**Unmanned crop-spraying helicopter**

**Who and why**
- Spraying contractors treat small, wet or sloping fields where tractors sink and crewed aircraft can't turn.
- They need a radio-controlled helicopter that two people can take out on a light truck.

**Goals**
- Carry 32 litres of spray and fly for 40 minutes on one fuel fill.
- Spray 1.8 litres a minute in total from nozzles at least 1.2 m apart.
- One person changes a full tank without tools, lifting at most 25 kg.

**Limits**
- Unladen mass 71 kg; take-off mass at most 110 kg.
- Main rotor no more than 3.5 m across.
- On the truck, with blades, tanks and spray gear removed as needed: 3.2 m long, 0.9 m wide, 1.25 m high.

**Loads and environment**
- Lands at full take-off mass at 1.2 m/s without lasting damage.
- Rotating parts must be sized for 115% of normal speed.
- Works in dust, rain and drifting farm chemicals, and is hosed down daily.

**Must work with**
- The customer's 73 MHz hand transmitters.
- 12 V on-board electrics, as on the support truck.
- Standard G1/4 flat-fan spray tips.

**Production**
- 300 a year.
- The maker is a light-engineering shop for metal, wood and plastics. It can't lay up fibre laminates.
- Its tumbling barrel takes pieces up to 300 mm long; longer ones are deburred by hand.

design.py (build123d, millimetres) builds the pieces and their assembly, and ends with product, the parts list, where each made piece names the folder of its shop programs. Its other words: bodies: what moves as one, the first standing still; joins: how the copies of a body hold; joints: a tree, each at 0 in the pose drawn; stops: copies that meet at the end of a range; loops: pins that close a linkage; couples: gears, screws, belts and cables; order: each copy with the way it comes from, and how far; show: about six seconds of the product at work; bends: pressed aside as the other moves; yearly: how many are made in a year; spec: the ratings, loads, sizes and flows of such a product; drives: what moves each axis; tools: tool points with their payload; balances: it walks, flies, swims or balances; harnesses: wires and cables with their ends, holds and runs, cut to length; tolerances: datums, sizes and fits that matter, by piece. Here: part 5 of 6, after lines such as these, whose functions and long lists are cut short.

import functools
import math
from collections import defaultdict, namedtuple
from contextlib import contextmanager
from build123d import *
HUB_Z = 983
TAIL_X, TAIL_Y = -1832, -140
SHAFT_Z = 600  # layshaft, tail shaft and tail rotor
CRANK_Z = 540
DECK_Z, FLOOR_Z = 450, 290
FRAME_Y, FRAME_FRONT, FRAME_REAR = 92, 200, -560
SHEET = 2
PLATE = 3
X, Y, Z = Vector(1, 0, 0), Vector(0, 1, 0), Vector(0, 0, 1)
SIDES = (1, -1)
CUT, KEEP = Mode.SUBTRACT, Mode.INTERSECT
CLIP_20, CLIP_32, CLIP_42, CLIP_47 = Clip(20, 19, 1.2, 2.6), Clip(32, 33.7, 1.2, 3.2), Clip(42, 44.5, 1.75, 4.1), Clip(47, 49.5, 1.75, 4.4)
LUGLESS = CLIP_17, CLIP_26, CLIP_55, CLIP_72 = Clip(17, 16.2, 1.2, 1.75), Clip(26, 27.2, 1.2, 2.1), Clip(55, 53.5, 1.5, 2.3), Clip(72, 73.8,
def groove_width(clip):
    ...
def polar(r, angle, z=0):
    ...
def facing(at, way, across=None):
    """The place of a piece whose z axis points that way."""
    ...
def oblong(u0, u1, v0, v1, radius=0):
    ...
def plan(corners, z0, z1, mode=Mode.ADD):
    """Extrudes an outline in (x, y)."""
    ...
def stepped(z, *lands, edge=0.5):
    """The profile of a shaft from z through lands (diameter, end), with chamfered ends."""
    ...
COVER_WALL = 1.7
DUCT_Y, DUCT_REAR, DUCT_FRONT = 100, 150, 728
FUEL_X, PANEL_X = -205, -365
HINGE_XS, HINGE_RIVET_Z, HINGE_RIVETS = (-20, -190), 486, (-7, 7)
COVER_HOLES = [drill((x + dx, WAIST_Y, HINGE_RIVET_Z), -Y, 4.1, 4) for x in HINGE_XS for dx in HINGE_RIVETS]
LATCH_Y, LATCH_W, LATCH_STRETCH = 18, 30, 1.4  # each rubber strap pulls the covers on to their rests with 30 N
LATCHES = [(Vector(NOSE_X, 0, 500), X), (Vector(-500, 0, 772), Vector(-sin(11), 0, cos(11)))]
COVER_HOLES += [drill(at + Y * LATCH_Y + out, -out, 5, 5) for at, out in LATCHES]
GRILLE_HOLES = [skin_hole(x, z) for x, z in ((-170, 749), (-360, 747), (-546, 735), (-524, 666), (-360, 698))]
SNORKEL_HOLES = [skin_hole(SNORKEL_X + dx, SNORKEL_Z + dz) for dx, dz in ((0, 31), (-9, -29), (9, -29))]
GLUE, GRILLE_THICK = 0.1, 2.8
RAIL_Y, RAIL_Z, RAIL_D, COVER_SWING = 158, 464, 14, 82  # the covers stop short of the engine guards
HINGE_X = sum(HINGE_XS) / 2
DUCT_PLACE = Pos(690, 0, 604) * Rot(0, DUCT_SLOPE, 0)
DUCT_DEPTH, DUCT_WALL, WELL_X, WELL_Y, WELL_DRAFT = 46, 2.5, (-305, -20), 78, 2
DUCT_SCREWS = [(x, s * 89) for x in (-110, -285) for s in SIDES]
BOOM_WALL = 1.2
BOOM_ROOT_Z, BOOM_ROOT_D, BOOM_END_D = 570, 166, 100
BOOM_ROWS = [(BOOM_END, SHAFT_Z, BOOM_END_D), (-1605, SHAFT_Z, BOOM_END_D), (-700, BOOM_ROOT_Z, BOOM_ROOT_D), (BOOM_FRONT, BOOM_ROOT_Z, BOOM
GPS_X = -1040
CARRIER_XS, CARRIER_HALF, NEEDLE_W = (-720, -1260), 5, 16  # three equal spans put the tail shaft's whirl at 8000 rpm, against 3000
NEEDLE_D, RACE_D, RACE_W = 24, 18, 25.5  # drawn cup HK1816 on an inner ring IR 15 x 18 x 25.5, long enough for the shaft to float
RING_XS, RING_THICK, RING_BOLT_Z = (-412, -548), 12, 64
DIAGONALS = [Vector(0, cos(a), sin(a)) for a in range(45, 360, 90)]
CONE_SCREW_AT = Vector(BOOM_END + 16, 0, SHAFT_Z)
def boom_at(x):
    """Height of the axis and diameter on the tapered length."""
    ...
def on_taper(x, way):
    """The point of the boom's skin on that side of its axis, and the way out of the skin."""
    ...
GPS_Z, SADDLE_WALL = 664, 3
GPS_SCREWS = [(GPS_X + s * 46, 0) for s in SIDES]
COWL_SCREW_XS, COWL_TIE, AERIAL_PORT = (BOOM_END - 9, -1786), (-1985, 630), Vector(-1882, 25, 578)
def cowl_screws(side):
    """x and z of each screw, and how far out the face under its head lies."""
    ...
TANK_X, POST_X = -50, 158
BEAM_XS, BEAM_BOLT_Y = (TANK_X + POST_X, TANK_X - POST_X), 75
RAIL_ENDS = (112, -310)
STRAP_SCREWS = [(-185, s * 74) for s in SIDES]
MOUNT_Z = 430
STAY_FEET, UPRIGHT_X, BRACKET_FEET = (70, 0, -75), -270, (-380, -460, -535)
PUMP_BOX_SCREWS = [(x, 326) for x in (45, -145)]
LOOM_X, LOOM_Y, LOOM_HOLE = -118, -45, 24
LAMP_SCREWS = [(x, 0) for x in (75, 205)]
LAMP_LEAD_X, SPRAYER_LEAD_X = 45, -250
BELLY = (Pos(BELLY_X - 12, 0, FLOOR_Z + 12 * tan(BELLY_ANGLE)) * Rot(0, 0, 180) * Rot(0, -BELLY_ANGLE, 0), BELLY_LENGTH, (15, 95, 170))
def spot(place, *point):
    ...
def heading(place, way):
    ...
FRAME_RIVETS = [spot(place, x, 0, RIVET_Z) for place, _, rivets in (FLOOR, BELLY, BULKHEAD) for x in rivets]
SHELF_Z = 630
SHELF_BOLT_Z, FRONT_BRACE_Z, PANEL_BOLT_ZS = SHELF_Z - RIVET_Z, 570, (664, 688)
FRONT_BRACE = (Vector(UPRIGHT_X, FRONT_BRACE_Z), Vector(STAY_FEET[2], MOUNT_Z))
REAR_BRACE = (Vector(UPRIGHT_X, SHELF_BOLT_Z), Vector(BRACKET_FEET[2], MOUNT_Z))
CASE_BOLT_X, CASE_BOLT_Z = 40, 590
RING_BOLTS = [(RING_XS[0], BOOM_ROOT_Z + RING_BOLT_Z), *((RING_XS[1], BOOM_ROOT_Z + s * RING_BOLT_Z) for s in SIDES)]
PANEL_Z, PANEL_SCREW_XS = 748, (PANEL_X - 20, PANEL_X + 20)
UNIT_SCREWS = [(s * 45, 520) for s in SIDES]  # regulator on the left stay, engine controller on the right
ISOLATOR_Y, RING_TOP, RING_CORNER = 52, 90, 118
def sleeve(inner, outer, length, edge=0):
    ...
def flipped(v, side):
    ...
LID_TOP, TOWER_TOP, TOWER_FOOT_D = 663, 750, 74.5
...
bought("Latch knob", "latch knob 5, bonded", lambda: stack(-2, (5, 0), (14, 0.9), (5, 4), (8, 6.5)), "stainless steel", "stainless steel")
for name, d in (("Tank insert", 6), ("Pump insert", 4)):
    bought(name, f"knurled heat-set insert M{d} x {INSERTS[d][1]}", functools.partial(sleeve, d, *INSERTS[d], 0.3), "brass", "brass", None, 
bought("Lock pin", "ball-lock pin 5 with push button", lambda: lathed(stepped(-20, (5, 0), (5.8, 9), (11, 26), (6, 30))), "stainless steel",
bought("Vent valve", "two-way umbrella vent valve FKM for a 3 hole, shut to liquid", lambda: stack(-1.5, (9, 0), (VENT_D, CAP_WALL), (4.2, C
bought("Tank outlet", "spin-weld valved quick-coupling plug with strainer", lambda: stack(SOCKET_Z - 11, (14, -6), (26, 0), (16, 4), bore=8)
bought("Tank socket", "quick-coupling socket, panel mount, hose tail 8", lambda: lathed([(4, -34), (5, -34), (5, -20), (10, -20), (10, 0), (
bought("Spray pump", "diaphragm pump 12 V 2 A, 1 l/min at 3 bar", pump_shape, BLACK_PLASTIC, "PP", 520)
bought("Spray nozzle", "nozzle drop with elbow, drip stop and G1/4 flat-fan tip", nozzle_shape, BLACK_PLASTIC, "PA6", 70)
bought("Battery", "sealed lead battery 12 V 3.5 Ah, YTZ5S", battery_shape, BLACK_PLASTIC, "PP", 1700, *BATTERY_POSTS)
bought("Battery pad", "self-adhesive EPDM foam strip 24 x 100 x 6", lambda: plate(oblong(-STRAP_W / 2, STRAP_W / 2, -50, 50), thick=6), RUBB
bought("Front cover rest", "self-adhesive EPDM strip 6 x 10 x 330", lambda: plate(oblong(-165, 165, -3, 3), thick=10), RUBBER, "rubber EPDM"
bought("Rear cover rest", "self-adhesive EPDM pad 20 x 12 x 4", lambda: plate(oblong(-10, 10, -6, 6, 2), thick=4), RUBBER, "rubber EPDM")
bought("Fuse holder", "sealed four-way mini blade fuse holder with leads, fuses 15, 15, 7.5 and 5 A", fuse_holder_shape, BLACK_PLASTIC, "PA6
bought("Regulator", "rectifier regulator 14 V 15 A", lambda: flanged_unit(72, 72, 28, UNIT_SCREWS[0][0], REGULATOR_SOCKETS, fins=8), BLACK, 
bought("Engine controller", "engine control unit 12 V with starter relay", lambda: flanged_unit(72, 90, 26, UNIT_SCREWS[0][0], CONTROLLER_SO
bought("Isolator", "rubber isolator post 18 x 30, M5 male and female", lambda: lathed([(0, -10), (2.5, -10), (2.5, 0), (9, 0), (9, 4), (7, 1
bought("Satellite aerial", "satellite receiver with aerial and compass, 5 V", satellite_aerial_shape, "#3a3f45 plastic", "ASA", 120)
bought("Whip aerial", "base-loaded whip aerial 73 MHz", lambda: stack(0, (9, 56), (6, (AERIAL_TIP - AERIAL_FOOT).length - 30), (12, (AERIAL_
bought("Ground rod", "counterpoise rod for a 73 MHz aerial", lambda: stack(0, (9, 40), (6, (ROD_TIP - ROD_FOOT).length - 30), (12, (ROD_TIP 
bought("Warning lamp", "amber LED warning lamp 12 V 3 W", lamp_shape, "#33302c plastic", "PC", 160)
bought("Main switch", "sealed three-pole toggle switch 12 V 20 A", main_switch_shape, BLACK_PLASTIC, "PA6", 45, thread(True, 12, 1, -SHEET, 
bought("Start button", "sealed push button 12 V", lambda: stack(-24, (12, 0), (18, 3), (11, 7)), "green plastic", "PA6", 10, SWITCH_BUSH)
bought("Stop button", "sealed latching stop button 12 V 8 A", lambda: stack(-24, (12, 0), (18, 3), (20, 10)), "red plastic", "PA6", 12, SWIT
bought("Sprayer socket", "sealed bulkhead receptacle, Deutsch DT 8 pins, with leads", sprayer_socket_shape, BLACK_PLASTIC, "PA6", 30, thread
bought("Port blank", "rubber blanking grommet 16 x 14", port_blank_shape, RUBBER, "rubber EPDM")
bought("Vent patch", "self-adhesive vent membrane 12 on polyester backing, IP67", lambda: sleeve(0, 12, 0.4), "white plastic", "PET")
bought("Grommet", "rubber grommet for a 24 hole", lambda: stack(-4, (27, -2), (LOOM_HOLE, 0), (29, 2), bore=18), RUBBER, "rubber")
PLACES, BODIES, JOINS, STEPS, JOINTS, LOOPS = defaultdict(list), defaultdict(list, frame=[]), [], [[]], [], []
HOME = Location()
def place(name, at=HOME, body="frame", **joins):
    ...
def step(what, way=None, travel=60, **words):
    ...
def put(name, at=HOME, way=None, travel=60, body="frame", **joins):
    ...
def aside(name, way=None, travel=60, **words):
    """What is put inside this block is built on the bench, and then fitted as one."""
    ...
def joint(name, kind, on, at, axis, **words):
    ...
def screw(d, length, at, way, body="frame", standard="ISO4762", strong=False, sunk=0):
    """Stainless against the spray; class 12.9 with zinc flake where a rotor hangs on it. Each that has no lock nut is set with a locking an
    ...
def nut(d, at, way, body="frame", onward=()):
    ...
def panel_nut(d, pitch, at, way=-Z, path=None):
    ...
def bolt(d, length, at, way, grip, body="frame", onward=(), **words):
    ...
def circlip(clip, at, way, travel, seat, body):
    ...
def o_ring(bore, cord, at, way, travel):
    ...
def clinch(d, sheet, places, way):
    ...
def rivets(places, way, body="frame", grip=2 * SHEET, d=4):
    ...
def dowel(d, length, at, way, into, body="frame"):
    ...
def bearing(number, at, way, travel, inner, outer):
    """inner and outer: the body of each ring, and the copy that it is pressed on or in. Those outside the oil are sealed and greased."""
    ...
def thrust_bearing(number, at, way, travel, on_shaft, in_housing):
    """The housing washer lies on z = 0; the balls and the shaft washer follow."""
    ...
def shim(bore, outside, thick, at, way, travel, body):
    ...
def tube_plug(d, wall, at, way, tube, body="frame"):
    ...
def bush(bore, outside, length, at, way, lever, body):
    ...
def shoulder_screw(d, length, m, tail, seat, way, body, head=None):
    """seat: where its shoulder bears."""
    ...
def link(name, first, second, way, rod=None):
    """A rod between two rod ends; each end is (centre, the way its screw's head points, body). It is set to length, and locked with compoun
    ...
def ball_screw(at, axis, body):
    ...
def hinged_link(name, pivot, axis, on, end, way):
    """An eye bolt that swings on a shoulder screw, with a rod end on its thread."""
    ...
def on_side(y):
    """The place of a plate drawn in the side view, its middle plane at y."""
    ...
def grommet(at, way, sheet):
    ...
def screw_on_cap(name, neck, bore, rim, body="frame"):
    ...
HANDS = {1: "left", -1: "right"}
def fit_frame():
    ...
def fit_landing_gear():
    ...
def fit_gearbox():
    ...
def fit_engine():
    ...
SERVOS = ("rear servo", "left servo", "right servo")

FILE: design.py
def fit_swashplate():
    centre = Pos(0, 0, SWASH_Z)
    lift = joint("collective", "slide", "main rotor", centre.position, Z, range=[-COLLECTIVE, COLLECTIVE])
    upper = joint("cyclic", "ball", lift, centre.position, Z)
    lower = joint("swashplate", "hinge", upper, (0, 0, SWASH_Z - 20), Z)
    with aside("swashplate", Z, 260):
        inner = put("Upper swash ring", centre, body=upper)
        step([place("Swash ball seat", centre, upper, press=inner), place("Swash ball", centre, lift)], Z, 30)
        circlip(CLIP_47, centre * Pos(0, 0, BALL_SEAT_HALF), Z, 10, inner, upper)
        with aside("lower swash ring", -Z, 25):
            outer = put("Lower swash ring", centre, body=lower)
            bearing(6811, centre * Pos(0, 0, SWASH_BEARING_ZS[0]), Z, 20, (upper, inner), (lower, outer))
            circlip(CLIP_72, centre * Pos(0, 0, SWASH_BEARING_ZS[1]), Z, 10, outer, lower)
        circlip(CLIP_55, centre * Pos(0, 0, SWASH_BEARING_ZS[0] - groove_width(CLIP_55)), -Z, 10, inner, upper)
    for name, a in zip(SERVOS, SERVO_ANGLES):
        foot, out = Rot(0, 0, a) * Pos(SERVO_R, 0, LID_TOP), polar(1, a)
        step([place("Swash servo", foot), place("Swash servo rod", foot, joint(name, "slide", "frame", spot(foot, 0, 0, 70), Z, range=list(SERVO_STROKE)))], path=[Z * 8, out * 70])
        for s in SIDES:
            screw(5, 12, spot(foot, 0, s * SERVO_FOOT, 5), Z)
        ends = (spot(foot, 0, 0, SERVO_EYE), out, name), (polar(SERVO_R, a, SWASH_Z + LOWER_BALL_Z), out, lower)
        link(f"{name} link", *ends, out)
        for end in ends:
            ball_screw(*end)


def fit_swash_guide():
    pin = Vector(GUIDE_X + PLATE / 2, 0, SWASH_Z + LOWER_BALL_Z)
    spool = joint("guide spool", "slide", "swashplate", pin, X)
    put("Swash guide", Pos(GUIDE_X + PLATE, 0, LID_TOP) * Rot(0, 0, 180), X, 60)
    put("Guide spool", facing(pin, X), Z, 40, spool)
    for x, y in GUIDE_SCREWS:
        screw(5, 10, (x, y, LID_TOP + PLATE), Z)
    shoulder_screw(5, 22, 4, 7, (SERVO_R - BALL_HALF, 0, pin.Z), X, "swashplate")
    LOOPS.append({"between": ["frame", spool], "at": pin, "axis": X, "type": "slot", "along": Z})


def fit_head():
    rotor, mast = "main rotor", "Mast-1"
    slider = joint("washout", "slide", rotor, (0, 0, WASHOUT_Z), Z)
    with aside("washout", Z, 220):
        base = put("Washout base", Pos(0, 0, WASHOUT_Z), body=slider)
        for s in SIDES:
            put("Mast boot", facing((0, 0, WASHOUT_Z + s * 10), Z * s), Z * s, 10, slider, glue=base)
    dowel(5, 12, (12.5, 0, WASHOUT_Z), X, base, slider)
    for hand, turn in BLADES:
        at, out = turn * Pos(0, 0, WASHOUT_Z), heading(turn, -Y)
        arm = joint(f"{hand} washout arm", "hinge", slider, spot(at, 0, ARM_IN - 4, 0), out)
        bush(5, 7, 7.6, spot(at, 0, ARM_IN, 0), out, put("Washout arm", at, out, 40, arm), arm)
        shoulder_screw(5, 8, 4, 7, spot(at, 0, -WASHOUT_Y, 0), out, slider)
        ball_screw(*hinged_link(f"{hand} scissor link", spot(at, SWASH_BALL_R, 0, 0), -out, arm, (spot(turn, SWASH_BALL_R, 0, SWASH_Z), heading(turn, X), "cyclic"), heading(turn, X)))
    hub = joint("teeter", "hinge", rotor, (0, 0, TEETER_Z), Y, range=[-TEETER, TEETER], holds_by=["Teeter damper-1", mast])
    with aside("yoke", Z, 140):
        yoke = put("Rotor yoke", Pos(0, 0, HUB_Z), body=hub)
        for s in SIDES:
            bush(10, 14, 12, (0, s * 15.1, TEETER_Z), Y * s, yoke, hub)
        put("Teeter damper", Pos(0, 0, HUB_Z + 17), Z, 20, hub, glue=yoke)
    shoulder_screw(10, 55, 8, 13, (0, -27.5, TEETER_Z), Y, rotor, head=(16, 7))
    nut(8, (0, -27.5, TEETER_Z), -Y, rotor)
    feather = joint("stabilizer pitch", "hinge", rotor, (0, 0, BAR_Z), Y)
    seesaw = joint("seesaw", "hinge", feather, (0, 0, BAR_Z), X, range=[-SEESAW, SEESAW], holds_by="load")  # its spin and the air on the paddles hold it
    put("Stabilizer cradle", Pos(0, 0, BAR_Z), Z, 70, feather)
    dowel(6, 28, (0, -14, BAR_Z), Y, mast, rotor)
    frame = put("Seesaw", Pos(0, 0, BAR_Z), Z, 50, seesaw)
    for hand, turn in BLADES:
        at, along, out = turn * Pos(0, 0, BAR_Z), heading(turn, X), heading(turn, -Y)
        bush(5, 7, 7.6, spot(at, CRADLE_X + 0.2, 0, 0), along, frame, seesaw)
        shoulder_screw(5, 8, 4, 7, spot(at, CRADLE_X, 0, 0), along, feather)
        ends = [(spot(turn, *p), out, body) for p, body in zip(STABILIZER_ROD, (f"{hand} washout arm", feather))]
        link(f"{hand} stabilizer rod", *ends, out, "Stabilizer rod")
        for end in ends:
            ball_screw(*end)
        bar = put("Stabilizer bar", facing(at.position + out * BAR_START, out, Z), out, 25, seesaw)
        dowel(3, 14, at.position + out * BAR_PINS[0] - Z * 7, Z, frame, seesaw)
        mixer = joint(f"{hand} mixer", "hinge", seesaw, spot(at, 0, sum(MIXER_Y) / 2, 0), out)
        low, high = (spot(turn, *SWASH_ROD[0]), out, "cyclic"), (spot(turn, *SWASH_ROD[1]), -out, mixer)
        with aside(mixer, out, 420):
            bush(8, 10, 8, spot(at, 0, MIXER_Y[1], 0), out, put("Mixing lever", at, body=mixer), mixer)
            link(f"{hand} swash rod", low, high, -out, "Swash rod")
            ball_screw(*high)
        ball_screw(*low)
        put("Bar sleeve", facing(at.position, out, Z), out, 420, seesaw)
        put(bought("Set screw M4x4", "ISO4026 M4x4", lambda: lathed(stepped(-4, (4, 0)))), Pos(at.position + out * 64 + Z * 8), Z, 10, seesaw)
        put("Paddle", at * Rot(0, 0, -90), out, 70, seesaw, glue=bar)
        dowel(3, 14, at.position + out * BAR_PINS[1] - Z * 7, Z, bar, seesaw)
        fit_grip(hand, turn, hub, (spot(at, *(MIXER_SEATS[0] - Y * BALL_HALF)), out, mixer))


def grip_place(turn):
    return turn * Pos(0, 0, HUB_Z) * CONED * Rot(-BLADE_PITCH, 0, 0)


def fit_grip(hand, turn, hub, mixer_end):
    at, axis = grip_place(turn), turn * Pos(0, 0, HUB_Z) * CONED * ALONG_X
    along = heading(at, X)
    pitch, lead = joint(f"{hand} blade pitch", "hinge", hub, spot(at, 120, 0, 0), -along), heading(at, -Y)
    with aside(f"{hand} grip", along, 60):
        grip = put("Blade grip", at, body=pitch)
        with aside(f"{hand} spindle", -along, 80):
            spindle = put("Spindle", axis, body=hub)
            put("Spindle spacer", axis, along, 70, hub)
            bearing(6003, axis * Pos(0, 0, 94), along, 60, (hub, spindle), (pitch, grip))
            put("Grip sleeve", axis, along, 50, pitch)
            thrust_bearing(51203, axis * Pos(0, 0, THRUST_XS[0]), along, 40, hub, pitch)  # the grip is relieved round its shaft washer
            put("Thrust collar", axis, along, 30, hub)
            bearing(6003, axis * Pos(0, 0, 136), along, 20, (hub, spindle), (pitch, grip))
            put("Grip washer", axis * Pos(0, 0, SPINDLE_END), along, 10, hub)
            screw(10, 20, spot(axis, 0, 0, SPINDLE_END + GRIP_WASHER), along, hub, strong=True)  # carries the blade's pull; tightened to 65 N m on the spindle's end, with high-strength locking compound
        put("Grip nut", axis, -along, 60, pitch)  # carries the blade's pull; set with high-strength locking compound
    far_side, across = spot(turn, SPINDLE_BOLT_X, YOKE_ARM, HUB_Z), heading(turn, Y)
    shoulder_screw(SPINDLE_PIN_D, SPINDLE_PIN_LENGTH, 10, 16, far_side + across * (SPINDLE_PIN_LENGTH - 2 * YOKE_ARM), -across, hub, head=(18, 9))  # plain through both walls of the yoke; it and the spindle's root go in with jointing compound
    shim(SPINDLE_PIN_D, 18, 2, facing(far_side, across), across, 20, hub)  # takes the end of the shoulder, so that the nut clamps
    nut(10, far_side + across * 2, across, hub)
    put("Pitch horn", at, lead, 30, pitch)
    for x in HORN_SCREWS:
        screw(5, 14, spot(at, x, HORN_Y - 7, 0), lead, pitch, strong=True)
    ends = (spot(at, *HORN_BALL), lead, pitch), mixer_end
    link(f"{hand} pitch link", *ends, mixer_end[1])
    for end in ends:
        ball_screw(*end)


def fit_blades():
    for hand, turn in BLADES:
        at, body = grip_place(turn), f"{hand} blade pitch"
        with aside(f"{hand} blade", heading(at, X), 70):
            blade = put("Main blade", at, body=body)
            step([place("Nose weight", at, body, glue=blade)], in_place="poured")
            for s in SIDES:
                put("Root plate", at * Pos(0, 0, s * (ROOT_THICK + SHEET) / 2), heading(at, Z * s), 20, body, glue=blade)
            put("Blade bush", at * Pos(BLADE_BOLT_X, 0, 0), heading(at, Z), 30, body, glue=blade)
        bolt(12, 55, spot(at, BLADE_BOLT_X, 0, 19), heading(at, Z), 38, body, strong=True)  # the blade is drawn fast, but lags about this bolt against friction


def fit_boom():
    with aside("boom", -X, 100):
        boom = put("Left boom shell")
        put("Right boom shell", HOME, -Y, 100, weld=boom)  # TIG, butt seams at top and bottom, dressed flush
        for name, x in zip(("Rear bearing carrier", "Front bearing carrier"), CARRIER_XS[::-1]):
            with aside(name.lower(), path=[Vector(BOOM_ROWS[2][0] - x, 0, BOOM_ROOT_Z - boom_at(x)[0]), X * 360]):
                carrier = put(name)
                put("Needle bearing", LAY_PLACE * Pos(0, 0, x + CARRIER_HALF - NEEDLE_W), X, 20, press=carrier)
            for way in DIAGONALS:
                screw(4, 8, *on_taper(x, way), standard="ISO7380")
        for x in RING_XS[::-1]:
            put("Boom ring", Pos(x, 0, BOOM_ROOT_Z), X, 200, glue=boom)
            for way in DIAGONALS:
                bolt(5, 45, Vector(x, 0, BOOM_ROOT_Z) + way * RING_CORNER, way, RING_CORNER - BOOM_ROOT_D / 2 + BOOM_WALL + 0.12, onward=(X * 200,))
        put("Conduit", facing((CONDUIT_X[0], 0, CONDUIT_Z), X), X, 1300, glue=carrier)
        put(bought("Conduit clip", "bonded pipe clip 14", pipe_clip_shape, BLACK_PLASTIC, "PA6"), facing((CONDUIT_X[1] - 30, 0, CONDUIT_Z), X, Z), X, 70, glue=boom)
        put("Aerial saddle", HOME, Z, 40, glue=boom)
    for s in SIDES:
        put("Boom bracket", on_side(s * (FRAME_Y + PLATE / 2)), Y * s)
        for x, z in [*((x, MOUNT_Z) for x in BRACKET_FEET[:2]), *RING_BOLTS]:
            screw(6, 12 if z == MOUNT_Z else 16, (x, s * (FRAME_Y + PLATE), z), Y * s)
    tail = joint("tail shaft", "hinge", "frame", spot(AFT_PLACE, 0, 0, NECK_BEARING_ZS[1]), X)
    with aside("tail shaft", -X, 1700):
        shaft = put("Tail shaft", AFT_PLACE, body=tail)
        for x, way in zip(CARRIER_XS, (X, -X)):
            put("Needle race", LAY_PLACE * Pos(0, 0, x + CARRIER_HALF - (NEEDLE_W + RACE_W) / 2), way, 600, tail, glue=shaft)
        spline, stub = (put(name, AFT_PLACE, way, 40, tail, glue=shaft) for name, way in (("Sliding spline", X), ("Tail input shaft", -X)))
        dowel(4, 20, spot(AFT_PLACE, -10, 0, PLUG_PINS[1]), Y, stub, tail)
        cone = put("Tail cone", AFT_PLACE, -X, 220)
        for z in NECK_BEARING_ZS:
            bearing(6002, AFT_PLACE * Pos(0, 0, z), -X, 50, (tail, stub), ("frame", cone))
        circlip(CLIP_32, AFT_PLACE * Pos(0, 0, NECK_CLIP_Z), -X, 30, cone, "frame")
        wheel = put("Tail bevel wheel", facing(TAIL_AT.position, X, Y), -X, 30, tail)
        dowel(4, 20, spot(TAIL_AT, TAIL_WHEEL_PIN, -10, 0), Y, wheel, tail)
    dowel(4, 20, spot(AFT_PLACE, -10, 0, PLUG_PINS[0]), Y, spline, tail)
    for way in DIAGONALS:
        screw(5, 10, CONE_SCREW_AT + way * BOOM_END_D / 2, way, standard="ISO7380")

def fit_tail_rotor():
    rotor = joint("tail rotor", "hinge", "frame", (TAIL_X, -50, SHAFT_Z), Y)
    case = put("Tail gearcase", TAIL_AT, -X, 70)  # packed with grease; its spigots go in on flange sealant
    for s in SIDES:
        screw(5, 12, spot(TAIL_AT, NECK_SCREW_X, 0, s * NECK_PAD_Z), Z * s)
    with aside("tail guard", -Z, 25):
        put("Aerial mount", HOME, Z, 70, glue=put("Tail guard"))
    screw(4, 25, spot(TAIL_AT, *GUARD_SCREW), -X)
    with aside("tail output", -Y, 40):
        quill = put("Output quill", OUTBOARD)
        with aside("tail output shaft", -Y, 70):
            shaft = put("Tail output shaft", OUTBOARD, body=rotor)
            bearing(6001, OUTBOARD * Pos(0, 0, 60), Y, 60, (rotor, shaft), ("frame", quill))
        bearing(6001, OUTBOARD * Pos(0, 0, 33), Y, 35, (rotor, shaft), ("frame", quill))  # by a sleeve on both rings, with the shaft's end on the anvil
        pinion = put("Tail bevel pinion", OUTBOARD, Y, 30, rotor)
        dowel(3, 16, spot(OUTBOARD, -8, 0, TAIL_PINION_PIN), X, pinion, rotor)
    for p in OUTPUT_SCREWS:
        screw(4, 10, spot(OUTBOARD, p.X, p.Y, 38), -Y, standard="ISO7380")
    deck = TAIL_AT * Pos(0, 0, TAIL_CASE_Z[1] + SHEET)
    servo = joint("tail servo", "hinge", "frame", spot(deck, *TAIL_SERVO_AT) - Z * 10, Z, range=[-TAIL_SERVO_SWING, TAIL_SERVO_SWING])
    with aside("tail servo", Z, 40):
        put("Servo plate", deck * Pos(0, 0, -SHEET / 2))
        step([place("Tail servo", deck * Pos(TAIL_SERVO_AT)), place("Tail servo horn", deck * Pos(TAIL_SERVO_AT), servo)], path=[Z * 16.5, -X * 20, Z * 20])
        for p in TAIL_SERVO_SCREWS:
            bolt(4, 12, spot(deck, p.X, p.Y, 3), Z, 3 + SHEET)
    for x, y in SERVO_PLATE_SCREWS:
        screw(4, 10, spot(deck, x, y, 0), Z, standard="ISO7380")
    head, still = TAIL_ROTOR_PLACE, OUTBOARD * Pos(0, 0, -TAIL_Y)
    slide = joint("tail pitch", "slide", rotor, spot(head, 0, 0, CROSSHEAD_Z), -Y)
    collar = joint("tail pitch ring", "hinge", slide, spot(head, 0, 0, PITCH_RING_Z), Y)
    end = hinged_link("tail servo link", spot(TAIL_AT, *TAIL_SERVO_AT) + X * SERVO_HORN_R, -Z, servo, (spot(still, -PITCH_RING_ARM - BALL_HALF, 0, PITCH_RING_Z), -X, collar), -Z)
    fit_cowl(-1)
    with aside("pitch slider", -Y, 90):
        slider = put("Pitch slider", head, body=slide)
        with aside("pitch ring", Y, 15):
            housing = put("Pitch ring", still, body=collar)
            bearing(3803, head * Pos(0, 0, PITCH_BEARING_ZS[0]), -Y, 15, (slide, slider), (collar, housing))
            circlip(CLIP_26, still * Pos(0, 0, PITCH_BEARING_ZS[1]), -Y, 8, housing, collar)
        circlip(CLIP_17, head * Pos(0, 0, SLIDER_GROOVE[0][1]), Y, 8, slider, slide)
    ball_screw(*end)
    hub = put("Tail hub", head * ALONG_X, -Y, 40, rotor)
    dowel(4, 24, spot(head, 0, -12, 0), heading(head, Y), hub, rotor)
    for hand, turn in (("upper", Rot(0, 0, 0)), ("lower", Rot(0, 0, 180))):
        at, axis = head * turn * Rot(TAIL_PITCH, 0, 0), head * turn * ALONG_X
        along = heading(at, X)
        pitch = joint(f"{hand} tail blade pitch", "hinge", rotor, spot(at, 20, 0, 0), along)
        grip = put("Tail grip", at, along, 30, pitch)
        for x in (15, 20):
            bearing(688, axis * Pos(0, 0, x), along, 55, (rotor, hub), (pitch, grip))
        shim(12, 16, 0.5, axis * Pos(0, 0, 25), along, 45, pitch)  # keeps the housing washer off the inner ring
        thrust_bearing("F8", axis * Pos(0, 0, 25.5), along, 45, rotor, pitch)
        put("Spindle washer", axis * Pos(0, 0, TAIL_SPINDLE_END), along, 40, rotor)  # leaves the stack 0.1 of end float
        screw(4, 12, spot(at, TAIL_SPINDLE_END + 3, 0, 0), along, rotor, strong=True)  # carries 3 kN
        eye, up = at * Pos(TAIL_BOLT_X, 0, 0), heading(at, Z)
        with aside(f"{hand} tail blade", along, 30):
            blade = put("Tail blade", at, body=pitch)
            put("Tail blade bush", eye, up, 20, pitch, glue=blade)  # bonded with epoxy, as are the washers; the pair of blades is matched in moment
            for s in SIDES:
                put("Tail root washer", facing(eye.position + up * s * TAIL_ROOT_HALF, up * s), up * s, 10, pitch, glue=blade)
        shoulder_screw(6, 25, 5, 9.5, eye.position + up * (TAIL_GRIP_HALF - 25), up, pitch)  # plain in both shear planes, and short enough for its nut to clamp
        nut(5, eye.position - up * TAIL_GRIP_HALF, -up, pitch)
        pivot, ball = spot(head * turn, TAIL_BALL.X, TAIL_BALL.Y, CROSSHEAD_Z), (spot(at, *TAIL_BALL), heading(at, -Y), pitch)
        ball_screw(*hinged_link(f"{hand} tail link", pivot, along, slide, ball, heading(head * turn, -Y)))


def fit_cowl(side):
    put(f"{HANDS[side].capitalize()} tail cowl", HOME, Y * side, 160)
    for (x, z, seat), length in zip(cowl_screws(side), (8, 8 if side > 0 else 12)):
        screw(4, length, (x, side * seat, z), Y * side, standard="ISO7380")


def fit_upright(s):
    with aside(f"{HANDS[s]} upright", Y * s, 40):
        put("Upright", on_side(s * (FRAME_Y + PLATE / 2)) * Pos(UPRIGHT_X, MOUNT_Z - 50) * Rot(0, 0, 90))
        put("Panel bracket", on_side(s * (FRAME_Y + 1.5 * PLATE)), Y * s, 20)
        for z in PANEL_BOLT_ZS:
            bolt(6, 16, (UPRIGHT_X, s * (FRAME_Y + 2 * PLATE), z), Y * s, 2 * PLATE)
    for z in (MOUNT_Z, MOUNT_Z - 50):
        screw(6, 12, (UPRIGHT_X, s * (FRAME_Y + PLATE), z), Y * s)


def fit_struts_and_fuel():
    put("Battery", Pos(BATTERY_X, 0, DECK_Z), Y, 200)
    with aside("battery strap", path=[Z * 4, -X * 60]):
        put("Battery pad", Pos(BATTERY_X, 0, DECK_Z + STRAP_TOP - 3), -Z, 100, glue=put("Battery strap", Pos(BATTERY_X, 0, DECK_Z)))
    put("Fuse holder", Pos(*STRAP_SCREWS[0], DECK_Z), Y, 40)
    for x, y in STRAP_SCREWS:
        screw(5, 10, (x, y, DECK_Z + SHEET + FUSE_EAR * (y > 0)), Z)
    for post in BATTERY_POSTS:
        screw(5, 8, post.at + Vector(BATTERY_X, 0, DECK_Z), Z)
    floor = Pos(FUEL_X, 0, SHELF_Z)
    fit_upright(-1)
    with aside("fuel tank", path=[Y * 14, Z * 72, Y * 220]):
        tank = put("Fuel tank", floor)
        for x, y, d in FUEL_POCKETS:
            put("Tank insert" if d == 6 else "Pump insert", floor * Pos(x, y, 0), -Z, 20, press=tank)
        pump = floor * Pos(FUEL_PUMP_AT) * FUEL_PUMP_TURN
        with aside("fuel pump", -Z, 40):
            put("Fuel pump", pump)
            o_ring(27, 2.5, pump * Pos(0, 0, -0.65), Z, 40)
        for p in FUEL_FLANGE_SCREWS:
            seat = pump * Pos(p.X, p.Y, -FUEL_FLANGE - FUEL_WASHER)
            put("Flange washer", seat, -Z, 20)
            screw(4, 12, seat.position, -Z)
        put("Tank shelf", Pos(SHELF_X, 0, SHELF_Z) * Rot(180, 0, 0), -Z, 30)
        for x, y in FUEL_SCREWS:
            screw(6, 12, spot(floor, x, y, -SHEET), -Z)
        screw_on_cap("Fuel cap", FUEL_NECK_D, 62, floor * Pos(0, 0, FUEL_TOP))
    fit_upright(1)
    for s in SIDES:
        layer, face = on_side(s * (FRAME_Y + 1.5 * PLATE)), s * (FRAME_Y + 2 * PLATE)
        for name, (top, foot) in (("Rear brace", REAR_BRACE), ("Front brace", FRONT_BRACE)):
            put(name, layer * facing(top, Z, foot - top), Y * s, 20)
            screw(6, 16, (foot.X, face, foot.Y), Y * s)
            bolt(6, 16, (top.X, face, top.Y), Y * s, 2 * PLATE + SHEET, onward=(Vector(-60, 0, 520 - top.Y), Y * s * 120))


def fit_case(at, circuit, path):
    for x, y in AVIONICS_FEET:
        put("Isolator", Pos(at + Vector(x, y, -ISOLATOR_H)), Z, 15)
    with aside(f"{circuit.lower()} case", path=path):
        case = put("Avionics case", Pos(at))
        put("Vent patch", facing(at + Vector(STATIC_PORT), -Z), -Z, 10, glue=case)
    for x, y in AVIONICS_FEET:
        screw(5, 10, at + Vector(x, y, 3), Z)
    put(circuit, Pos(at + Z * BOARD_Z), Z, 40)
    for x, y in BOARD_HOLES:
        screw(2.9, 9.5, at + Vector(x, y, BOARD_Z + 1.6), Z, standard="TAPPING")
    return case


def shut_case(at, path, from_above=False):
    lid = at + Z * (AVIONICS_H + SQUEEZED)
    for name, level in (("Avionics gasket", lid - Z * GASKET), ("Avionics lid", lid)):
        step([place(name, Pos(level))], path=path)
    for x, y in AVIONICS_LID_SCREWS:
        bolt(4, 16, lid + Vector(x, y, 3), Z, 3 + SQUEEZED + EAR, onward=(X * x, Z * 140) * from_above)


def fit_electrics():
    with aside("switch panel", Z):
        panel = put("Switch panel", Pos(PANEL_X - PANEL_LENGTH / 2, 0, PANEL_TOP) * Rot(180, 0, 0))
        for s in SIDES:
            put("Rear cover rest", facing((PANEL_X - 20, s * (PANEL_HALF + 2), PANEL_TOP - 10), Y * s, X), Y * s, 10, glue=panel)
        put("Main switch", Pos(PANEL_X, SWITCH_YS[0], PANEL_TOP), -Z, 80)
        panel_nut(12, 1, (PANEL_X, SWITCH_YS[0], PANEL_TOP), Z)
        for name, y in zip(("Start button", "Stop button"), SWITCH_YS[1:]):
            put(name, Pos(PANEL_X, y, PANEL_TOP), Z, 30)
            panel_nut(12, 1, (PANEL_X, y, PANEL_TOP - SHEET))
    for s, unit in zip(SIDES, ("Regulator", "Engine controller")):
        for x in PANEL_SCREW_XS:
            put("Panel spacer", facing((x, s * PANEL_HALF, PANEL_Z), Y * s), Z)
            bolt(4, 55, (x, s * (FRAME_Y + 2 * PLATE), PANEL_Z), Y * s, FRAME_Y + 2 * PLATE - PANEL_HALF + SHEET, onward=(-X * 100,))
        put(unit, facing((0, s * (FRAME_Y + PLATE), UNIT_SCREWS[0][1]), Y * s, X), Y * s, 20)
        for x, z in UNIT_SCREWS:
            screw(5, 10, (x, s * (FRAME_Y + PLATE + 4), z), Y * s)
    put("Cross brace", Pos(AVIONICS_AT - Z * (ISOLATOR_H + SHEET / 2)), Z, 20)
    fit_case(AVIONICS_AT, "Flight board", [Z * 4, -X * 60])
    put("Satellite aerial", Pos(GPS_X, 0, GPS_Z), Z)
    for x, y in GPS_SCREWS:
        screw(4.2, 13, (x, y, GPS_Z + 4), Z, standard="TAPPING")
    put("Warning lamp", BELLY[0], heading(BELLY[0], -Z), 30)
    for x, y in LAMP_SCREWS:
        screw(5, 10, spot(BELLY[0], x, y, -3), heading(BELLY[0], -Z))


def tank_place(side):
    return Pos(TANK_X, side * TANK_Y, TANK_Z) * Rot(0, 0, 90 - 90 * side)


def arm_place(side):
    """The left arm is on the front beam and the right arm on the rear one."""
    return Pos(BEAM_XS[side < 0] - (BEAM + ARM_D) / 2, 0, FLOOR_Z - BEAM / 2) * Rot(0, 0, 90 - 90 * side)


def nozzle_place(side):
    elbow, tip = Vector(ARM_PATH[1]), Vector(ARM_PATH[2])
    return arm_place(side) * facing(tip, X.cross(tip - elbow), X)


def pump_place(side):
    return Pos(PUMP_X, side * (FRAME_Y + SHEET), PUMP_SCREW_Z) * Rot(0, 0, 90 - 90 * side)


def fit_sprayer():
    with aside("sprayer frame", -Z, 30):
        for s, x in zip(SIDES, BEAM_XS):
            put("Socket plate", tank_place(s) * Pos(0, 0, SOCKET_Z - PLATE / 2), *[-Z] * (s < 0))
            put("Sprayer beam", Pos(x, 0, FLOOR_Z - BEAM / 2) * Rot(0, 0, 90 - 90 * s), Z)
        for s in SIDES:
            for x in BEAM_XS:
                bolt(5, 14, (x, s * SOCKET_BOLT_Y, FLOOR_Z - BEAM + BEAM_WALL), Z, BEAM_WALL + PLATE, sunk=BEAM)
            put("Tank socket", tank_place(s) * Pos(0, OUTLET_Y, SOCKET_Z), Z, 40)
            panel_nut(20, 1.5, spot(tank_place(s), 0, OUTLET_Y, SOCKET_Z - PLATE))
    for s in SIDES:
        for x in BEAM_XS:
            screw(6, 12, (x, s * BEAM_BOLT_Y, FLOOR_Z - BEAM_WALL), -Z, sunk=BEAM)
        crush_sleeve = bought("Crush sleeve", "stainless spacer 5.3 x 8 x 17", lambda: sleeve(5.3, 8, BEAM - BEAM_WALL), "stainless steel", "stainless steel")
        step([place(crush_sleeve, facing((BEAM_XS[s < 0] + s * (BEAM_WALL - BEAM / 2), s * y, FLOOR_Z - BEAM / 2), X * s)) for y in ARM_BOLTS], X * s, 22)
        with aside(f"{HANDS[s]} spray arm", -X, 30):  # unbolted for transport
            arm = put("Spray arm", arm_place(s))
            put("Arm plug", arm_place(s) * facing((0, 0, 0), Y, X), -Y * s, 80)
            put("Spray nozzle", nozzle_place(s), heading(nozzle_place(s), Y), 30, glue=arm)
        for y in ARM_BOLTS:
            bolt(5, 45, spot(arm_place(s), 0, y, 0) + X * (BEAM - s * (BEAM + ARM_D)) / 2, -X * s, BEAM + ARM_D)
    with aside("pump box", -Z, 80):
        box = put("Pump box")
        wall = Vector(PUMP_BOX_X[0] - PUMP_BOX_STEP, 0, SPRAYER_SOCKET_Z)
        put("Sprayer socket", facing(wall, -X, Y), -X, 20)
        panel_nut(LOOM_HOLE, 1.5, wall + X * SHEET, X, [X * 20, Z * 140])
        put("Port blank", Pos(DRIVER_AT), Z, 20, glue=fit_case(DRIVER_AT, "Pump board", [Z * 150]))
        for x, y, _ in PUMP_BOX_FLOOR_HOLES:
            nut(5, (x, y, PUMP_BOX_Z[0]), -Z)
        for s in SIDES:
            clinch(5, box, [(x, s * FRAME_Y, z) for x, z in PUMP_SCREWS], -Y * s)
            grommet((PUMP_LEAD[0], s * (FRAME_Y + SHEET), PUMP_LEAD[1]), Y * s, box)
            put("Spray pump", pump_place(s), Y * s)
            for x, z in PUMP_SCREWS:
                screw(5, 10, (x, s * (FRAME_Y + SHEET + 4), z), Y * s)
        shut_case(DRIVER_AT, [Z * 120], from_above=True)
    for s in SIDES:
        for x, z in PUMP_BOX_SCREWS:
            screw(6, 12, (x, s * (FRAME_Y + SHEET), z), Y * s)


def fit_covers():
    shut_case(AVIONICS_AT, [Z * 1, -X * 180])
    fit_cowl(1)
    screw(4.2, 13, (COWL_TIE[0], 3, COWL_TIE[1]), Y, standard="TAPPING")
    for name, foot, tip in (("Whip aerial", AERIAL_FOOT, AERIAL_TIP), ("Ground rod", ROD_FOOT, ROD_TIP)):
        put(name, facing(foot, tip - foot), (tip - foot).normalized(), 40, glue="Aerial mount-1")
    up = heading(DUCT_PLACE, Z)
    with aside("nose duct", up):
        duct = put("Nose duct", DUCT_PLACE)
        put("Duct scoop", DUCT_PLACE, up, 30, glue=duct)
        for s in SIDES:  # each cover's edge bears on this strip, and on a pad on the switch panel
            put("Front cover rest", DUCT_PLACE * Pos(-200, s * (DUCT_Y - 0.7), -DUCT_WALL - 5), -up, 20, glue=duct)
    for x, y in DUCT_SCREWS:
        screw(4, 12, spot(DUCT_PLACE, x, y, 3 - DUCT_DEPTH), up)
    for s in SIDES:
        hand, axis = HANDS[s], Vector(0, s * RAIL_Y, RAIL_Z)
        swing = joint(f"{hand} cover", "hinge", "frame", axis + X * HINGE_XS[0], -X * s, range=[0, COVER_SWING], holds_by="hand")  # shut, two straps hold it; open, it hangs on its stop
        with aside(f"{hand} rail", Y * s):
            rail = put("Cover rail", Pos(axis))
            leaf = put("Cover hinge", Pos(axis + X * HINGE_X) * Rot(0, 0, 90 - 90 * s), X, 330, swing)
            for x in HINGE_XS:
                dowel(4, 18, axis + Vector(x, 0, -6.5), Z, rail)
        for x, t in zip(RAIL_ENDS, SIDES):
            screw(5, 12, axis + X * (x + t * SHEET), X * t)
        with aside(f"{hand} cover", Y * s, 300):
            cover = put(f"{hand.capitalize()} cover", body=swing)
            for piece in ("grille", "snorkel"):
                put(f"{hand.capitalize()} {piece}", HOME, -Y * s, 30, swing, glue=cover)
            for hole in GRILLE_HOLES + SNORKEL_HOLES:
                grip = COVER_WALL + 4 * GLUE - GRILLE_THICK * hole.along.Y
                rivets([flipped(hole.at - hole.along * GLUE, s)], flipped(-hole.along, s), swing, math.ceil(2 * grip) / 2, 3)
            for at, out in LATCHES:
                put("Latch knob", facing(at + Y * s * LATCH_Y, out), out, 10, swing, glue=cover)
        JOINS.append([leaf, cover, "glue"])  # bonded under the rivets, which alone would work loose in the thin wall
        rivets([flipped(hole.at + Y * GLUE, s) for hole in COVER_HOLES[:4]], Y * s, swing, COVER_WALL + 2 * GLUE + SHEET)  # set wet
    for name, (at, out) in zip(("nose latch", "spine latch"), LATCHES):
        put("Latch strap", facing(at + out, out, Y.cross(out)), out, 15, joint(name, "slide", "frame", at, out, range=[0, 20], loose=True))


def fit_tanks():
    for s in SIDES:
        at, pins = tank_place(s), [f"{HANDS[s]} {end} lock pin" for end in ("front", "rear")]
        cassette = joint(f"{HANDS[s]} tank", "turn-slide", "frame", spot(at, 0, 230, 0), Z, about=-X * s, range={"slide": [0, 120], "turn": [0, 90]}, after={**dict.fromkeys(pins, PIN_DRAW), f"{HANDS[s]} tank.slide": 120}, loose=True)  # lifted out, and then free in the hand
        with aside(f"{HANDS[s]} tank", Z, 60):
            hoop = put("Tank hoop", at, body=cassette)
            put("Tank tray", at * Pos(0, 0, -TRAY / 2), -Z, 50, cassette, weld=hoop)  # TIG
            for end in (HOOP_PATH[0], HOOP_PATH[-1]):
                tube_plug(HOOP_D, HOOP_WALL, spot(at, *end), -Z, hoop, cassette)
            with aside(f"{HANDS[s]} tank body", path=[Z * 40, Y * s * 300]):
                tank = put("Chemical tank", at, body=cassette)
                for x, y in TANK_SCREWS:
                    put("Tank insert", at * Pos(x, y, 0), -Z, 20, cassette, press=tank)
                put("Tank neck", at, Z, 30, cassette, weld=tank)  # spin welded
                screw_on_cap("Tank cap", TANK_NECK_D, 165, at * Pos(0, 0, TANK_TOP), cassette)
            put("Tank outlet", at * Pos(0, OUTLET_Y, 0), -Z, 40, cassette, weld=tank)
            for x, y in TANK_SCREWS:
                screw(6, 16, spot(at, x, y, -TRAY), -Z, cassette)
        for hole, pin in zip(HOOP_HOLES[::s], pins):
            mouth = spot(at, *hole.at)
            put("Lock pin", facing(mouth, Y * s), Y * s, 25, joint(pin, "slide", cassette, mouth, Y * s, range=[0, PIN_DRAW], loose=True))


# ---------------------------------------------------------------- looms
HARNESSES = []
MOUNT_H = 5
SPRAY_COMMANDS, POLES = (("PUMP_L", "white"), ("PUMP_R", "blue"), ("LAMP", "grey"), ("GND", "black")), (("FEED", "red"), ("RETURN", "black"))


def where(copy):
    name, number = copy.rsplit("-", 1)
    return PLACES[name][int(number) - 1]


def plug(copy, fits):
    at = where(copy)
    return {"on": copy, "by": fits.plug, "at": spot(at, *fits.at), "out": heading(at, fits.out), "row": heading(at, fits.row)}


def on_board(name, ref):
    return {"board": f"{name} board-1", "ref": ref}


def battery_post(k, out):
    return {"on": "Battery-1", "by": "ring M5", "at": spot(where("Battery-1"), *BATTERY_POSTS[k].at), "out": out, "row": Z}


def tie_mount_shape():
    with BuildPart() as mount:
        plan(oblong(-7, 7, -7, 7, 2), 0, 1.2)
        plan(oblong(-5, 5, -3, 3), 0, MOUNT_H)
        plan(oblong(-2.6, 2.6, -3, 3), 1.2, 3.4, CUT)
    return mount.part


def tie(host, at, out, along, d, onward=()):
    """A cable tie on a bonded mount, round a bundle of that diameter."""
    mount = place(bought("Tie mount", "bonded cable tie mount 14 x 14", tie_mount_shape, BLACK_PLASTIC, "PA6"), facing(at, out, along), glue=host)
    step([mount], path=[out * 6, *onward])
    return {"tie": mount, "at": Vector(at) + out * (MOUNT_H + d / 2), "along": along}


def sealed_port(k, case="Avionics case-1"):
    x, y = AVIONICS_PORTS[k]
    return {"by": "glue", "on": case, "at": spot(where(case), x - math.copysign(1.5, x), y, AVIONICS_PORT_Z - 1), "along": X}


def taped(host, at, along=X):
    return {"by": "tape", "on": host, "at": at, "along": along}


def run(*via, **words):
    """Stations in turn, the free length from each to the next, and the points that the fitter leads it through."""
    return {"via": list(via), **words}


def harness(name, after, ends, holds, runs, wires=(), cables=()):
    HARNESSES.append({"name": name, "after": after, "ends": ends, "holds": holds, "runs": runs, "wires": list(wires), "cables": list(cables)})


def hose(name, after, kind, d, inlet, outlet, *way, **holds):
    # each fitting is a barbed spigot with a clamp round the hose
    ends = {end: {"on": copy, "by": "fitting", "at": at, "out": out} for end, (copy, at, out) in (("inlet", inlet), ("outlet", outlet))}
    harness(name, after, ends, holds, [run("inlet", *way, "outlet")], cables=[{"kind": kind, "d": d, "from": "inlet", "to": "outlet"}])


def servo_wires(net, first_pin, end, amps):
    return [[n, f"board.{first_pin + k}", f"{end}.{k + 1}", f"AWG{20 if a > 2 else 22} {colour} silicone", a] for k, (n, colour, a) in enumerate(((f"{net}_FEED", "red", amps), ("GND", "black", amps), (net, "white", 0.01)))]

def fit_looms():
    outer, shell, tower, boom = FRAME_Y + PLATE, "Frame shell-1", "Mast tower-1", "Left boom shell-1"
    slant = FRONT_BRACE[1] - FRONT_BRACE[0]
    brace = FRONT_BRACE[0] + slant * 0.25
    main = {"port": sealed_port(0), "panel": {"at": (-352, -40, 694), "along": (1, -0.8, -1)}, "upright": tie("Upright-1", (UPRIGHT_X, -outer, 641), -Y, X, 12),
            "brace": {"tie": "Front brace-2", "at": (brace.X, -outer - PLATE - 5.8, brace.Y), "along": (slant.X, 0, slant.Y)}, "deck": tie(shell, (LOOM_X, 0, DECK_Z), Z, Y, 10, (Z * 45, Y * 220)), "fork": {"at": (-118, -76, 520), "along": (0, 0.5, -1)},
            "left": {"at": (-116, 44, 500), "along": Z}, "floor": taped("Frame floor-1", (SPRAYER_LEAD_X + 60, -12, FLOOR_Z + SHEET + 3.5))}
    servo = {"port": sealed_port(2), "upright": tie("Upright-2", (UPRIGHT_X, outer, 641), Y, X, 8.5), "left": tie(tower, (-58, 57, LID_TOP), Z, polar(1, 0), 8.5),
             "right": tie(tower, (-60, -50, LID_TOP), Z, polar(1, -50), 4), "front": tie(tower, (70, 58, LID_TOP), Z, X, 4), "airbox": taped("Airbox-1", (160, 79, 745), (1, -0.1, 0))}
    starter = {"stay": tie("Gearbox stay-1", (0, outer, 590), Y, X, 12)}
    tail = {"port": sealed_port(1), **{end: taped("Conduit-1", (x, 0, CONDUIT_Z + 3.5)) for end, x in zip(("cone", "mouth"), CONDUIT_X)}, "case": tie("Tail gearcase-1", spot(TAIL_AT, 18, 12, TAIL_CASE_Z[1]), Z, X, 5)}
    last = tail["case"]["tie"]
    switches = {end: {"on": f"{name}-1", "by": "solder", "at": (PANEL_X, y, PANEL_TOP - 24), "out": -Z, "row": X, "pitch": 5.5 if end == "main" else 4} for end, name, y in zip(("main", "start", "stop"), ("Main switch", "Start button", "Stop button"), SWITCH_YS)}
    harness("Main loom", last,
            {"flight": on_board("Flight", "J1"), "signals": on_board("Flight", "J5"), "sprayer": plug("Sprayer socket-1", SPRAYER_SOCKET), "lamp": plug("Warning lamp-1", LAMP_SOCKET), **switches,
             "plus": battery_post(0, X), "minus": battery_post(1, -Y), "return": battery_post(1, polar(1, -30)),
             "ecu": plug("Engine controller-1", CONTROLLER_SOCKETS[1]), "regulator": plug("Regulator-1", REGULATOR_SOCKETS[1]), "fuel": plug("Fuel pump-1", FUEL_PUMP_SOCKET),
             "fuse": {"on": "Fuse holder-1", "by": "lead", "at": spot(where("Fuse holder-1"), *FUSE_LEADS), "out": X, "row": Y, "pitch": 5}}, main,
            [run("flight", 28, "port"), run("signals", 75, "port"), run("port", 58, "panel", 130, (-315, -92, 652), "upright", 130, "brace", 120, (-170, -103, 526), "fork", 110, "deck", 66, "left", cover="braid"),
             *(run("panel", length, end) for end, length in zip(switches, (80, 90, 110))), run("fork", 90, "ecu", cover="braid"), run("fork", 60, "minus"), run("fork", 49, "return"), run("left", 55, "plus"), run("left", 66, "fuse"),
             run("left", 100, "regulator", cover="braid"), run("left", 120, "fuel", cover="braid"),
             run("fork", 285, (LOOM_X, LOOM_Y, DECK_Z), (LOOM_X - 15, -25, 330), "floor", cover="braid"), run("floor", 155, (SPRAYER_LEAD_X, 0, FLOOR_Z), "sprayer", cover="braid"),
             run("floor", 290, (-330, -6, 322), spot(BELLY[0], LAMP_LEAD_X, 0, 8), spot(BELLY[0], LAMP_LEAD_X - 6, 6, -16), "lamp", cover="sleeve")],
            [["BAT", "plus.1", "fuse.1", "AWG12 red silicone", 19], ["CHARGE", "fuse.2", "regulator.1", "AWG14 red silicone", 12], ["GND", "return.1", "regulator.2", "AWG14 black silicone", 12],
             ["FLIGHT_FUSED", "fuse.3", "main.1", "AWG14 red silicone", 11.5], ["+12V", "main.2", "flight.2", "AWG14 orange silicone", 11.5], ["GND", "minus.1", "flight.1", "AWG14 black silicone", 11.5],
             ["SPRAY_FUSED", "fuse.4", "main.3", "AWG18 red silicone", 4.3], ["SPRAY", "main.4", "sprayer.1", "AWG18 orange silicone", 4.3], ["GND", "minus.1", "sprayer.2", "AWG18 black silicone", 4.3],
             ["ENGINE_FUSED", "fuse.5", "main.5", "AWG18 red silicone", 3], ["ENGINE", "main.6", "stop.1", "AWG18 orange silicone", 3], ["RUN", "stop.2", "ecu.1", "AWG18 brown silicone", 3], ["GND", "return.1", "ecu.2", "AWG18 black silicone", 3],
             ["CAN_H", "signals.1", "ecu.3", "AWG26 yellow silicone", 0.05], ["CAN_L", "signals.2", "ecu.4", "AWG26 green silicone", 0.05],
             ["START", "start.1", "ecu.5", "AWG24 blue silicone", 0.1], ["START_RETURN", "start.2", "ecu.6", "AWG24 grey silicone", 0.1],
             ["FUEL_FEED", "ecu.7", "fuel.1", "AWG22 violet silicone", 1.5], ["FUEL_RETURN", "ecu.8", "fuel.2", "AWG22 black silicone", 1.5],
             *([net, f"signals.{k + 3}", f"sprayer.{k + 3}", f"AWG22 {colour} silicone", 0.01] for k, (net, colour) in enumerate(SPRAY_COMMANDS)),
             *([f"LAMP_{pole}", f"sprayer.{k + 7}", f"lamp.{k + 1}", f"AWG22 {colour} silicone", 0.25] for k, (pole, colour) in enumerate(POLES))])
    harness("Servo loom", last,
            {"board": on_board("Flight", "J2"), "rear": plug("Swash servo-1", SERVO_SOCKETS[1]), "port_servo": plug("Swash servo-2", SERVO_SOCKETS[0]), "starboard": plug("Swash servo-3", SERVO_SOCKETS[1]), "throttle": plug("Throttle body-1", THROTTLE_SOCKET)}, servo,
            [run("board", 60, "port"), run("port", 185, (-345, 55, 680), (-315, 92, 652), "upright", 235, (-150, 100, 645), "left", cover="braid"), run("left", 55, "rear"), run("left", 80, "port_servo"),
             run("left", 145, (-86, 30, 674), (-84, -24, 674), "right", 90, "starboard"), run("left", 165, (0, 96, 672), (45, 80, 680), "front", 165, (92, 80, 672), (106, 96, 700), (110, 90, 730), (128, 86, 742), "airbox", 110, "throttle")],
            [wire for k, (net, end) in enumerate((("REAR", "rear"), ("LEFT", "port_servo"), ("RIGHT", "starboard"), ("THROTTLE", "throttle"))) for wire in servo_wires(net, 3 * k + 1, end, 0.5 if end == "throttle" else 3)])
    whip, rod = (foot + (tip - foot).normalized() * reach - Y * 4.5 for foot, tip, reach in ((AERIAL_FOOT, AERIAL_TIP, 45), (ROD_FOOT, ROD_TIP, 34)))
    harness("Tail loom", last,
            {"board": on_board("Flight", "J3"), "radio": {**on_board("Flight", "J6"), "exit": Y}, "servo": {**plug("Tail servo-1", TAIL_SERVO_SOCKET), "exit": X}, "feed": {"by": "strip", "at": whip + Vector(0, -22, 0), "along": Y},
             **{end: {"on": copy, "by": "solder", "at": at, "out": out, "after": "Ground rod-1"} for end, copy, at, out in (("whip", "Whip aerial-1", whip, -Y), ("rod", "Ground rod-1", rod, -Y))}}, tail,
            [run("board", 55, "port"), run("radio", 140, (-480, -8, 722), (-445, 0, 724), "port"), run("port", 125, (-368, 0, 680), "mouth", cover="sleeve"), {"via": ["mouth", CONDUIT_X[1] - CONDUIT_X[0] + 1, "cone"], "in": "Conduit-1"},
             run("cone", 155, "case", cover="sleeve"), run("case", 80, "servo"), run("case", 175, (-1865, 34, 634), (-1900, 28, 610), (-1888, 16, 584), "feed"), run("feed", 22, "whip"), run("feed", 115, (-1850, 54, 556), (-1828, 48, 530), "rod")],
            [*servo_wires("TAIL", 1, "servo", 1.5), ["AERIAL", "feed.1", "whip.1", "AWG26 white PTFE", 0.01], ["GND", "feed.2", "rod.1", "AWG26 black PTFE", 0.01]],  # the screen goes on to the counterpoise
            [{"kind": "coax RG178", "d": 1.8, "from": "radio", "to": "feed", "cores": [["AERIAL", "1", "1", "white", 0.01]]}])
    harness("Receiver lead", last, {"board": on_board("Flight", "J4"), "aerial": plug("Satellite aerial-1", RECEIVER_SOCKET)}, {"port": sealed_port(3), "root": taped(boom, (-650, 0, 655.5)), "middle": taped(boom, (-775, 0, 655.2)), "boom": taped(boom, (-900, 0, 655))},
            [run("board", 45, "port"), run("port", 115, "root", 126, "middle", 126, "boom", 85, "aerial", cover="sleeve")],
            [[net, f"board.{k + 1}", f"aerial.{k + 1}", f"AWG26 {colour} silicone", 0.05] for k, (net, colour) in enumerate((("+5V", "red"), ("GND", "black"), ("GNSS_RX", "yellow"), ("GNSS_TX", "green")))])
    harness("Starter cable", last, {"plus": battery_post(0, Y), "starter": {"on": "Engine-1", "by": "lead", "at": (238, 12, CRANK_Z + 96), "out": -X}}, starter,
            [run("plus", 215, (-140, 100, 570), "stay", 285, (130, 85, 610), "starter")], [["BAT", "plus.1", "starter.1", "AWG10 red silicone", 20]])
    harness("Earth strap", last, {"minus": battery_post(1, polar(1, 40)), "case": {"on": "Take off quill-1", "by": "ring M5", "at": spot(AFT_PLACE, *tuple(QUILL_SCREWS[0])[:2], 96), "out": -Z, "row": -X}}, {},
            [run("minus", 100, "case")], [["GND", "minus.1", "case.1", "AWG10 black silicone", 20]])
    engine_nets = ("RUN", "COIL_L", "COIL_R", "INJECTOR_L", "INJECTOR_R", "SOLENOID", "CRANK_A", "CRANK_B", "COOLANT", "OIL", "SENSOR_5V", "SENSOR_0V")
    harness("Engine loom", last, {"ecu": plug("Engine controller-1", CONTROLLER_SOCKETS[0]), "engine": plug("Engine-1", ENGINE_SOCKETS[0])}, {}, [run("ecu", 145, "engine", cover="braid")],
            [[net, f"ecu.{k + 1}", f"engine.{k + 1}", f"AWG20 {'white' if k else 'brown'} silicone", 1] for k, net in enumerate(engine_nets)])
    harness("Generator lead", last, {"regulator": plug("Regulator-1", REGULATOR_SOCKETS[0]), "engine": plug("Engine-1", ENGINE_SOCKETS[1])}, {}, [run("regulator", 160, "engine", cover="braid")],
            [[f"PHASE_{k}", f"regulator.{k}", f"engine.{k}", "AWG16 yellow silicone", 9] for k in (1, 2, 3)])


def fit_sprayer_leads():
    case, last = "Avionics case-2", "Spray pump-2"
    ends = {"supply": on_board("Pump", "J1"), "commands": on_board("Pump", "J2"), "lamp": on_board("Pump", "J5"), "socket": {"on": "Sprayer socket-1", "by": "lead", "at": spot(where("Sprayer socket-1"), 0, 0, -10), "out": X, "row": Y, "pitch": 2.4}}
    harness("Sprayer lead", last, ends, {"port": sealed_port(3, case)}, [run("supply", 65, "port"), run("commands", 60, "port"), run("lamp", 120, "port"), run("port", 39, "socket")],
            [["+12V", "socket.1", "supply.1", "AWG18 orange silicone", 4.3], ["GND", "socket.2", "supply.2", "AWG18 black silicone", 4.3],
             *([net, f"socket.{k + 3}", f"commands.{k + 1}", f"AWG24 {colour} silicone", 0.01] for k, (net, colour) in enumerate(SPRAY_COMMANDS)),
             *([f"LAMP_{pole}", f"socket.{k + 7}", f"lamp.{k + 1}", f"AWG24 {colour} silicone", 0.25] for k, (pole, colour) in enumerate(POLES))])
    for k, (s, net, port, inside, outside) in enumerate(zip(SIDES, ("PUMP_L", "PUMP_R"), (2, 0), (65, 65), (285, 190))):
        fits, at, label = SPRAY_PUMP_SOCKET, pump_place(s), {"keyed": f"label {HANDS[s]}"}
        load = {"on": f"Spray pump-{k + 1}", "by": fits.plug, "at": spot(at, *fits.at), "out": Z, "row": X, **label}
        harness(f"{HANDS[s].capitalize()} pump lead", last, {"board": {**on_board("Pump", f"J{k + 3}"), **label}, "load": load}, {"port": sealed_port(port, case)},
                [run("board", inside, "port"), run("port", outside, (PUMP_LEAD[0], s * FRAME_Y, PUMP_LEAD[1]), "load", cover="sleeve")],
                [[f"{net}_{pole}", f"board.{n}", f"load.{n}", f"AWG22 {colour} silicone", 2] for n, (pole, colour) in enumerate(POLES, 1)])


def fit_hoses():
    engine = "Engine-1"
    stay = {"tie": "Gearbox stay-1", "at": (0, FRAME_Y + PLATE / 2, CASE_BOLT_Z + 19.2), "along": X}
    for name, port, way, radiator, length in zip(("Upper coolant hose", "Lower coolant hose"), WATER_PORTS, (Z, X), RADIATOR_PORTS, (59, 206)):
        hose(name, "Radiator-1", "black silicone hose", 22, (engine, port, way), ("Radiator-1", spot(DUCT_PLACE, *radiator), heading(DUCT_PLACE, -Z)), length)
    hose("Expansion hose", "Radiator-1", "black silicone hose", 7, ("Radiator-1", spot(DUCT_PLACE, *OVERFLOW_PORT), Y), ("Coolant bottle-1", BOTTLE_FOOT + BOTTLE_PORT, Y), 212, (335, 158, 708), (262, 180, 706))
    injectors = [Vector(CYLINDER_X + 34, s * PORT_Y, CRANK_Z + HEAD_HALF + 24) for s in SIDES]
    hose("Fuel hose", "Regulator-1", "black fuel hose", 10, ("Fuel pump-1", spot(where("Fuel pump-1"), *FUEL_PORT), heading(FUEL_PUMP_TURN, X)), (engine, injectors[0], Z), 185, (-60, 103, 612), "stay", 420, (52, 103, 612), (215, 76, 655), (310, 105, 660), stay=stay)
    hose("Injector hose", "Regulator-1", "black fuel hose", 8, *((engine, at + Vector(8, 0, -8), X) for at in injectors), 372, (367, 100, 630), (370, 0, 634), (367, -100, 630))
    for k, s in enumerate(SIDES, 1):
        hand, pump, arm, nozzle = HANDS[s].capitalize(), f"Spray pump-{k}", arm_place(s), nozzle_place(s)
        inlet, outlet = ((pump, spot(pump_place(s), *port), Y * s) for port in PUMP_PORTS)
        hose(f"{hand} suction hose", "@pump box", "yellow PU hose", 11, (f"Tank socket-{k}", spot(tank_place(s), 0, OUTLET_Y, SOCKET_Z - 34), -Z), inlet, 175)
        hose(f"{hand} spray hose", "@pump box", "yellow PU hose", 10, outlet, (f"Spray nozzle-{k}", spot(nozzle, *NOZZLE_PORT), heading(nozzle, -Y)), 315, spot(arm, -50, 290, -70), "arm", 265, spot(arm, 0, 540, -10),
             arm={"tie": f"Spray arm-{k}", "at": spot(nozzle, 0, -265, -ARM_D / 2 - 5.2), "along": heading(nozzle, Y)})


for stage in (fit_frame, fit_landing_gear, fit_gearbox, fit_swashplate, fit_head, fit_swash_guide, fit_engine, fit_boom, fit_tail_rotor, fit_struts_and_fuel, fit_electrics, fit_sprayer, fit_sprayer_leads, fit_looms, fit_hoses, fit_covers, fit_tanks, fit_blades):
    stage()


def copies(name):
    piece = SHAPES[name]()
    return [at * piece for at in PLACES[name]]


if __name__ == "__main__":
    assembly = Compound(children=[
        *copies("Frame shell"),  # Frame shell
        *copies("Clinch nut M6"),  # Clinch nut M6
        *copies("Clinch nut M5"),  # Clinch nut M5
        *copies("Outrigger"),  # Outrigger
        *copies("Rivet 4x4"),  # Rivet 4x4
        *copies("Bulkhead"),  # Bulkhead
        *copies("Frame floor"),  # Frame floor
        *copies("Grommet"),  # Grommet
        *copies("Belly plate"),  # Belly plate
        *copies("Leg"),  # Leg
        *copies("Leg clamp"),  # Leg clamp
        *copies("Screw M6x18"),  # Screw M6x18
        *copies("Skid"),  # Skid
        *copies("Skid post"),  # Skid post
        *copies("Wheel lug"),  # Wheel lug
        *copies("Screw M6x16"),  # Screw M6x16
        *copies("Nut M6"),  # Nut M6
        *copies("Wheel"),  # Wheel
        *copies("Shoulder screw 8x20"),  # Shoulder screw 8x20
        *copies("Gearcase"),  # Gearcase
        *copies("Bearing 6204 inner"),  # Bearing 6204 inner
        *copies("Bearing 6204 outer"),  # Bearing 6204 outer
        *copies("Mast"),  # Mast
        *copies("Key 8x7x56"),  # Key 8x7x56
        *copies("Crown wheel"),  # Crown wheel
